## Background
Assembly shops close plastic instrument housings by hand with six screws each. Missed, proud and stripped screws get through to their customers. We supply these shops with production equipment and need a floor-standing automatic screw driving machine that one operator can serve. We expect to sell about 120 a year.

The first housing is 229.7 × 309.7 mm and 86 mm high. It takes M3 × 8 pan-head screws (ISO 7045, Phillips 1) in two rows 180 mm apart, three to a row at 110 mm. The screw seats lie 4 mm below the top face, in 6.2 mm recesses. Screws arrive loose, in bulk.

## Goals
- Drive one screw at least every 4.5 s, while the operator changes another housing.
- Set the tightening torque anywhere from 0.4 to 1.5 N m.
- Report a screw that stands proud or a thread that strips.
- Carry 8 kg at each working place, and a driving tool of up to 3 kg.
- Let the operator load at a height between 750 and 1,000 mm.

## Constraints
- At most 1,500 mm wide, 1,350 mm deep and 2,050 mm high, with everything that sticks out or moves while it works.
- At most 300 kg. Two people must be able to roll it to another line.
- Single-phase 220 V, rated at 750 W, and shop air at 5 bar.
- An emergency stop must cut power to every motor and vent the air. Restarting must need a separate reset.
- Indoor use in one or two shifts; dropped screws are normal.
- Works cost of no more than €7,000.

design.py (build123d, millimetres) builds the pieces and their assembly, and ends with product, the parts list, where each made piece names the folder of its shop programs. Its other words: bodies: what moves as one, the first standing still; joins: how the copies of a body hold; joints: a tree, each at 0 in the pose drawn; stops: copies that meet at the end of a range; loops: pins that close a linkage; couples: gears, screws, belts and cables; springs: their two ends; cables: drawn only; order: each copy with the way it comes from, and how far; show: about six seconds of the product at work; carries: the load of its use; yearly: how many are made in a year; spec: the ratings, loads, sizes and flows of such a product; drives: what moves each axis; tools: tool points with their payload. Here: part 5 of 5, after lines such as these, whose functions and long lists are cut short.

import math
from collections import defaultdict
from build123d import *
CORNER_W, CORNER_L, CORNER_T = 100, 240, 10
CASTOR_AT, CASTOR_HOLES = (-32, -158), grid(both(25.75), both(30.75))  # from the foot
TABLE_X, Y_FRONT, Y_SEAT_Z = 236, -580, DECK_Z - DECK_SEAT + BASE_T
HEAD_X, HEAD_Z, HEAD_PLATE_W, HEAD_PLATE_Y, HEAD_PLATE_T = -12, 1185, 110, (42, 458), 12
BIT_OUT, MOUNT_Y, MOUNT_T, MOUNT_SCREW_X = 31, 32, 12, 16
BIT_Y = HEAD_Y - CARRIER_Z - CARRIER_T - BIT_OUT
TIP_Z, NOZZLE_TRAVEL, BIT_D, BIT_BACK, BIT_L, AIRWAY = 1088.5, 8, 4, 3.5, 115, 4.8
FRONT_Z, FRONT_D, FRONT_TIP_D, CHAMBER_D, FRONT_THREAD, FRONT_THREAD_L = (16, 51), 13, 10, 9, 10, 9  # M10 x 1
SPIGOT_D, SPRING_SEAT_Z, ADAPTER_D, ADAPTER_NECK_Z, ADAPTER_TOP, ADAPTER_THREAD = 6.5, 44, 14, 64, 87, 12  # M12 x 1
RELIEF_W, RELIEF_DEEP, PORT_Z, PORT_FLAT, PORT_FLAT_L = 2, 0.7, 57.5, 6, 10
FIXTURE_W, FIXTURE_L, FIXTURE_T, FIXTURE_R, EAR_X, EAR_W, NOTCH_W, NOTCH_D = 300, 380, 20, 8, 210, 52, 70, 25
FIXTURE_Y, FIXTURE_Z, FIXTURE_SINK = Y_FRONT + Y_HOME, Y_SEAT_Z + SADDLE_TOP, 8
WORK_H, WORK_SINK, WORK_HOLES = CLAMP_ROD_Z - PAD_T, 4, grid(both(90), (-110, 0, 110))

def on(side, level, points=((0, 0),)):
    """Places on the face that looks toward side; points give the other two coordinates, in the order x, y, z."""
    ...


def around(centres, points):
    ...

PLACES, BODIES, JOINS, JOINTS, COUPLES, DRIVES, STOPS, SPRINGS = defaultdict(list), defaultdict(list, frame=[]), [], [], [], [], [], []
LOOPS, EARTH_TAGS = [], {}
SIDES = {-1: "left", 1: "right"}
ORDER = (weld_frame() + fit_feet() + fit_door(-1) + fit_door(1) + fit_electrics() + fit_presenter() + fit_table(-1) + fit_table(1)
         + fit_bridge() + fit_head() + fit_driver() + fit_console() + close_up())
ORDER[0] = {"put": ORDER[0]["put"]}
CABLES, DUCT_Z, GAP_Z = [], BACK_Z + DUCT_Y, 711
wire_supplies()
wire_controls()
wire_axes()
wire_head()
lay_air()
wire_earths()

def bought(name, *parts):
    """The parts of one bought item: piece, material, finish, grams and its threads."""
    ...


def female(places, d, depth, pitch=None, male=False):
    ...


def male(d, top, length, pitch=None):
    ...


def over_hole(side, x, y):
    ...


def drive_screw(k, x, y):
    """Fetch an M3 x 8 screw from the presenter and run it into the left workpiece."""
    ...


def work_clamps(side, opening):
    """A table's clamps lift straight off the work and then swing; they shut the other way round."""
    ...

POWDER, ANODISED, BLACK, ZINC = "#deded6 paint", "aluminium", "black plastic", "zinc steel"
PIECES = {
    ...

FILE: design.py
    **bought("closed-loop stepper driver 48 V 6 A, step and direction, brake output", ("Stepper drive", "aluminium", "black paint", 280)),
    **bought("mains filter 250 V 10 A", ("Mains filter", "steel", "nickel", 190)),
    **bought("DIN rail 35 x 7.5, 290 long", ("DIN rail", "steel", ZINC, 100)),
    **bought("circuit breaker 2-pole C10, 230 V", ("Breaker", "PA6", "white plastic", 220)),
    **bought("contactor 230 V 25 A with mirror contact, coil 24 V DC", ("Contactor", "PA6", "grey plastic", 340)),
    **bought("two-channel safety relay 24 V, monitored reset, three safety contacts and a signal contact", ("Safety relay", "PA6", "yellow plastic", 190)),
    **bought("row of 12 two-level rail terminal blocks, 4 mm2, with fuses", ("Terminal row", "PA6", "grey plastic", 180)),
    **bought("slotted wiring duct 60 x 60, 840 long", ("Wiring duct", "PVC", "grey plastic", 300), ("Duct lid", "PVC", "grey plastic", 140)),
    **bought("earth ring terminal M4", ("Earth tag", "copper", "tin", 1.5)),
    **bought("brass earth bar with seven screw terminals", ("Earth bar", "brass", "brass", 85)),
}
PIECES["Workpiece"]["prop"] = PIECES["Pan screw M3x8"]["prop"] = True
PIECES["Vacuum adapter"]["threads"] = (male(FRONT_THREAD, FRONT_Z[1] - RELIEF_W, FRONT_Z[1] - RELIEF_W - SPRING_SEAT_Z, 1)
                                       + male(ADAPTER_THREAD, ADAPTER_TOP, ADAPTER_TOP - ADAPTER_NECK_Z - RELIEF_W, 1))
PIECES["Corner plate"]["threads"] = female(on("+z", CORNER_T / 2), 16, CORNER_T) + female(on("+z", CORNER_T / 2, around([CASTOR_AT], CASTOR_HOLES)), 8, CORNER_T)
PIECES["Front piece"]["threads"] = female(on("+z", FRONT_Z[1]), FRONT_THREAD, FRONT_THREAD_L, 1)
PIECES["Nozzle holder"]["threads"] = female(on("+z", MOUNT_T), ADAPTER_THREAD, MOUNT_T, 1)

product = {
    "name": "Floor-standing automatic screw driving machine, a Cartesian robot with two tables",
    "yearly": 120,
    "pieces": PIECES,
    "bodies": BODIES,
    # Flush studs, standoffs and clinch nuts hold by the sheet that flows into their grooves
    "joins": JOINS,
    "joints": JOINTS,
    "couples": COUPLES,
    "drives": DRIVES,
    "stops": STOPS,
    "loops": LOOPS,
    "springs": SPRINGS,
    # 220 V, 3.3 A at full output: cord, gland, isolator, C10 breaker and filter to the logic supply, and through two contactors in series to the motor supply.
    # Earth: from the isolator's earth terminal to the right panel and to the earth bar, which has a lead each for the frame, both doors, the fascia and the other panels.
    # The bridge carries only 24 V and 48 V, and is bonded through its bare bolted faces.
    # 48 V, 10 A from the motor supply: through fused terminals to the four stepper drives and the driver controller.
    # 24 V, 6.5 A from the logic supply: through fused terminals to the board (2 A) and the safety relay. The board makes 5 V and 3.3 V.
    # The relay's first safety contact switches the coils of both contactors and the dump valve, and the second the Z brake.
    # The third feeds both fans and, through the board's presenter plug, the presenter: 29 W, 1.2 A.
    # X, Y1 and Y2: each motor (4 A peak, 6 mm cable) and encoder (5 mm) goes to its own 6 A drive, X by the right column; home switches go to the board.
    # Z: motor (6 mm), brake (3 mm) and encoder (5 mm) each run unbroken from their sockets by the chain and the left column to the Z drive, which switches the brake.
    # Z home switch, vacuum switch and height probe: an M8 plug each on the junction box, then one 5 mm cable to the board's head plug.
    # Screwdriver: the two green leads of motor and encoder run unbroken from its plugs by the chain and the beam to the driver controller.
    # Reset: the relay closes again only on the reset button's second contact, in series with the mirror contacts of both contactors.
    # Buttons, display, pendant socket, tower light, valves with pressure switch, presenter and the driver controller's signals each have a keyed plug on the board.
    # Plugs are alike only where their pin-out and feed are: the four drives, display and pendant, and the home switches.
    # The presenter's fits no other socket, since its 24 V must drop with a stop.
    # Air, 5 bar: lockable shut-off valve, regulator and dump valve to three valves, which feed the left clamps, the ejector and the right clamps. The clamps run at 2 bar.
    # There is no guard yet, and the machine can pinch: it needs its own before release. The drives trip on a following error, and Z stops when the probe reads 12 mm of float.
    "cables": CABLES,
    "order": ORDER,
    "tools": [{"on": "Driver mount-1", "at": [HEAD_X, BIT_Y, HEAD_Z + MOUNT_Y], "payload_kg": 3},
              *({"on": f"Fixture plate-{k}", "at": [side * TABLE_X, FIXTURE_Y, FIXTURE_Z + FIXTURE_T], "payload_kg": 8} for k, side in enumerate(SIDES, 1))],
    "carries": [{"on": [f"Fixture plate-{k}"], "newtons": 80} for k in (1, 2)],
    "show": [*drive_screw(1, *WORK_HOLES[5]),
             *work_clamps(1, opening=True),
             *drive_screw(2, *WORK_HOLES[0]),
             *work_clamps(1, opening=False),
             {"move": {"Y1": 0, **over_hole(1, 0, -110)}, "seconds": 0.9},
             {"move": {"X": 0, "Y2": 0}, "seconds": 0.8},
             *work_clamps(-1, opening=True)],
    "spec": {"grams": 260000, "volts": 220, "watts": 750, "size": [None, None, 1844],
             "flows": [{"of": "air", "bar": 0.6, "in": [HEAD_X, BIT_Y, TIP_Z + 1], "out": [HEAD_X - PORT_FLAT - 15, BIT_Y, TIP_Z + PORT_Z]}]},  # the 0.6 bar is a vacuum
}
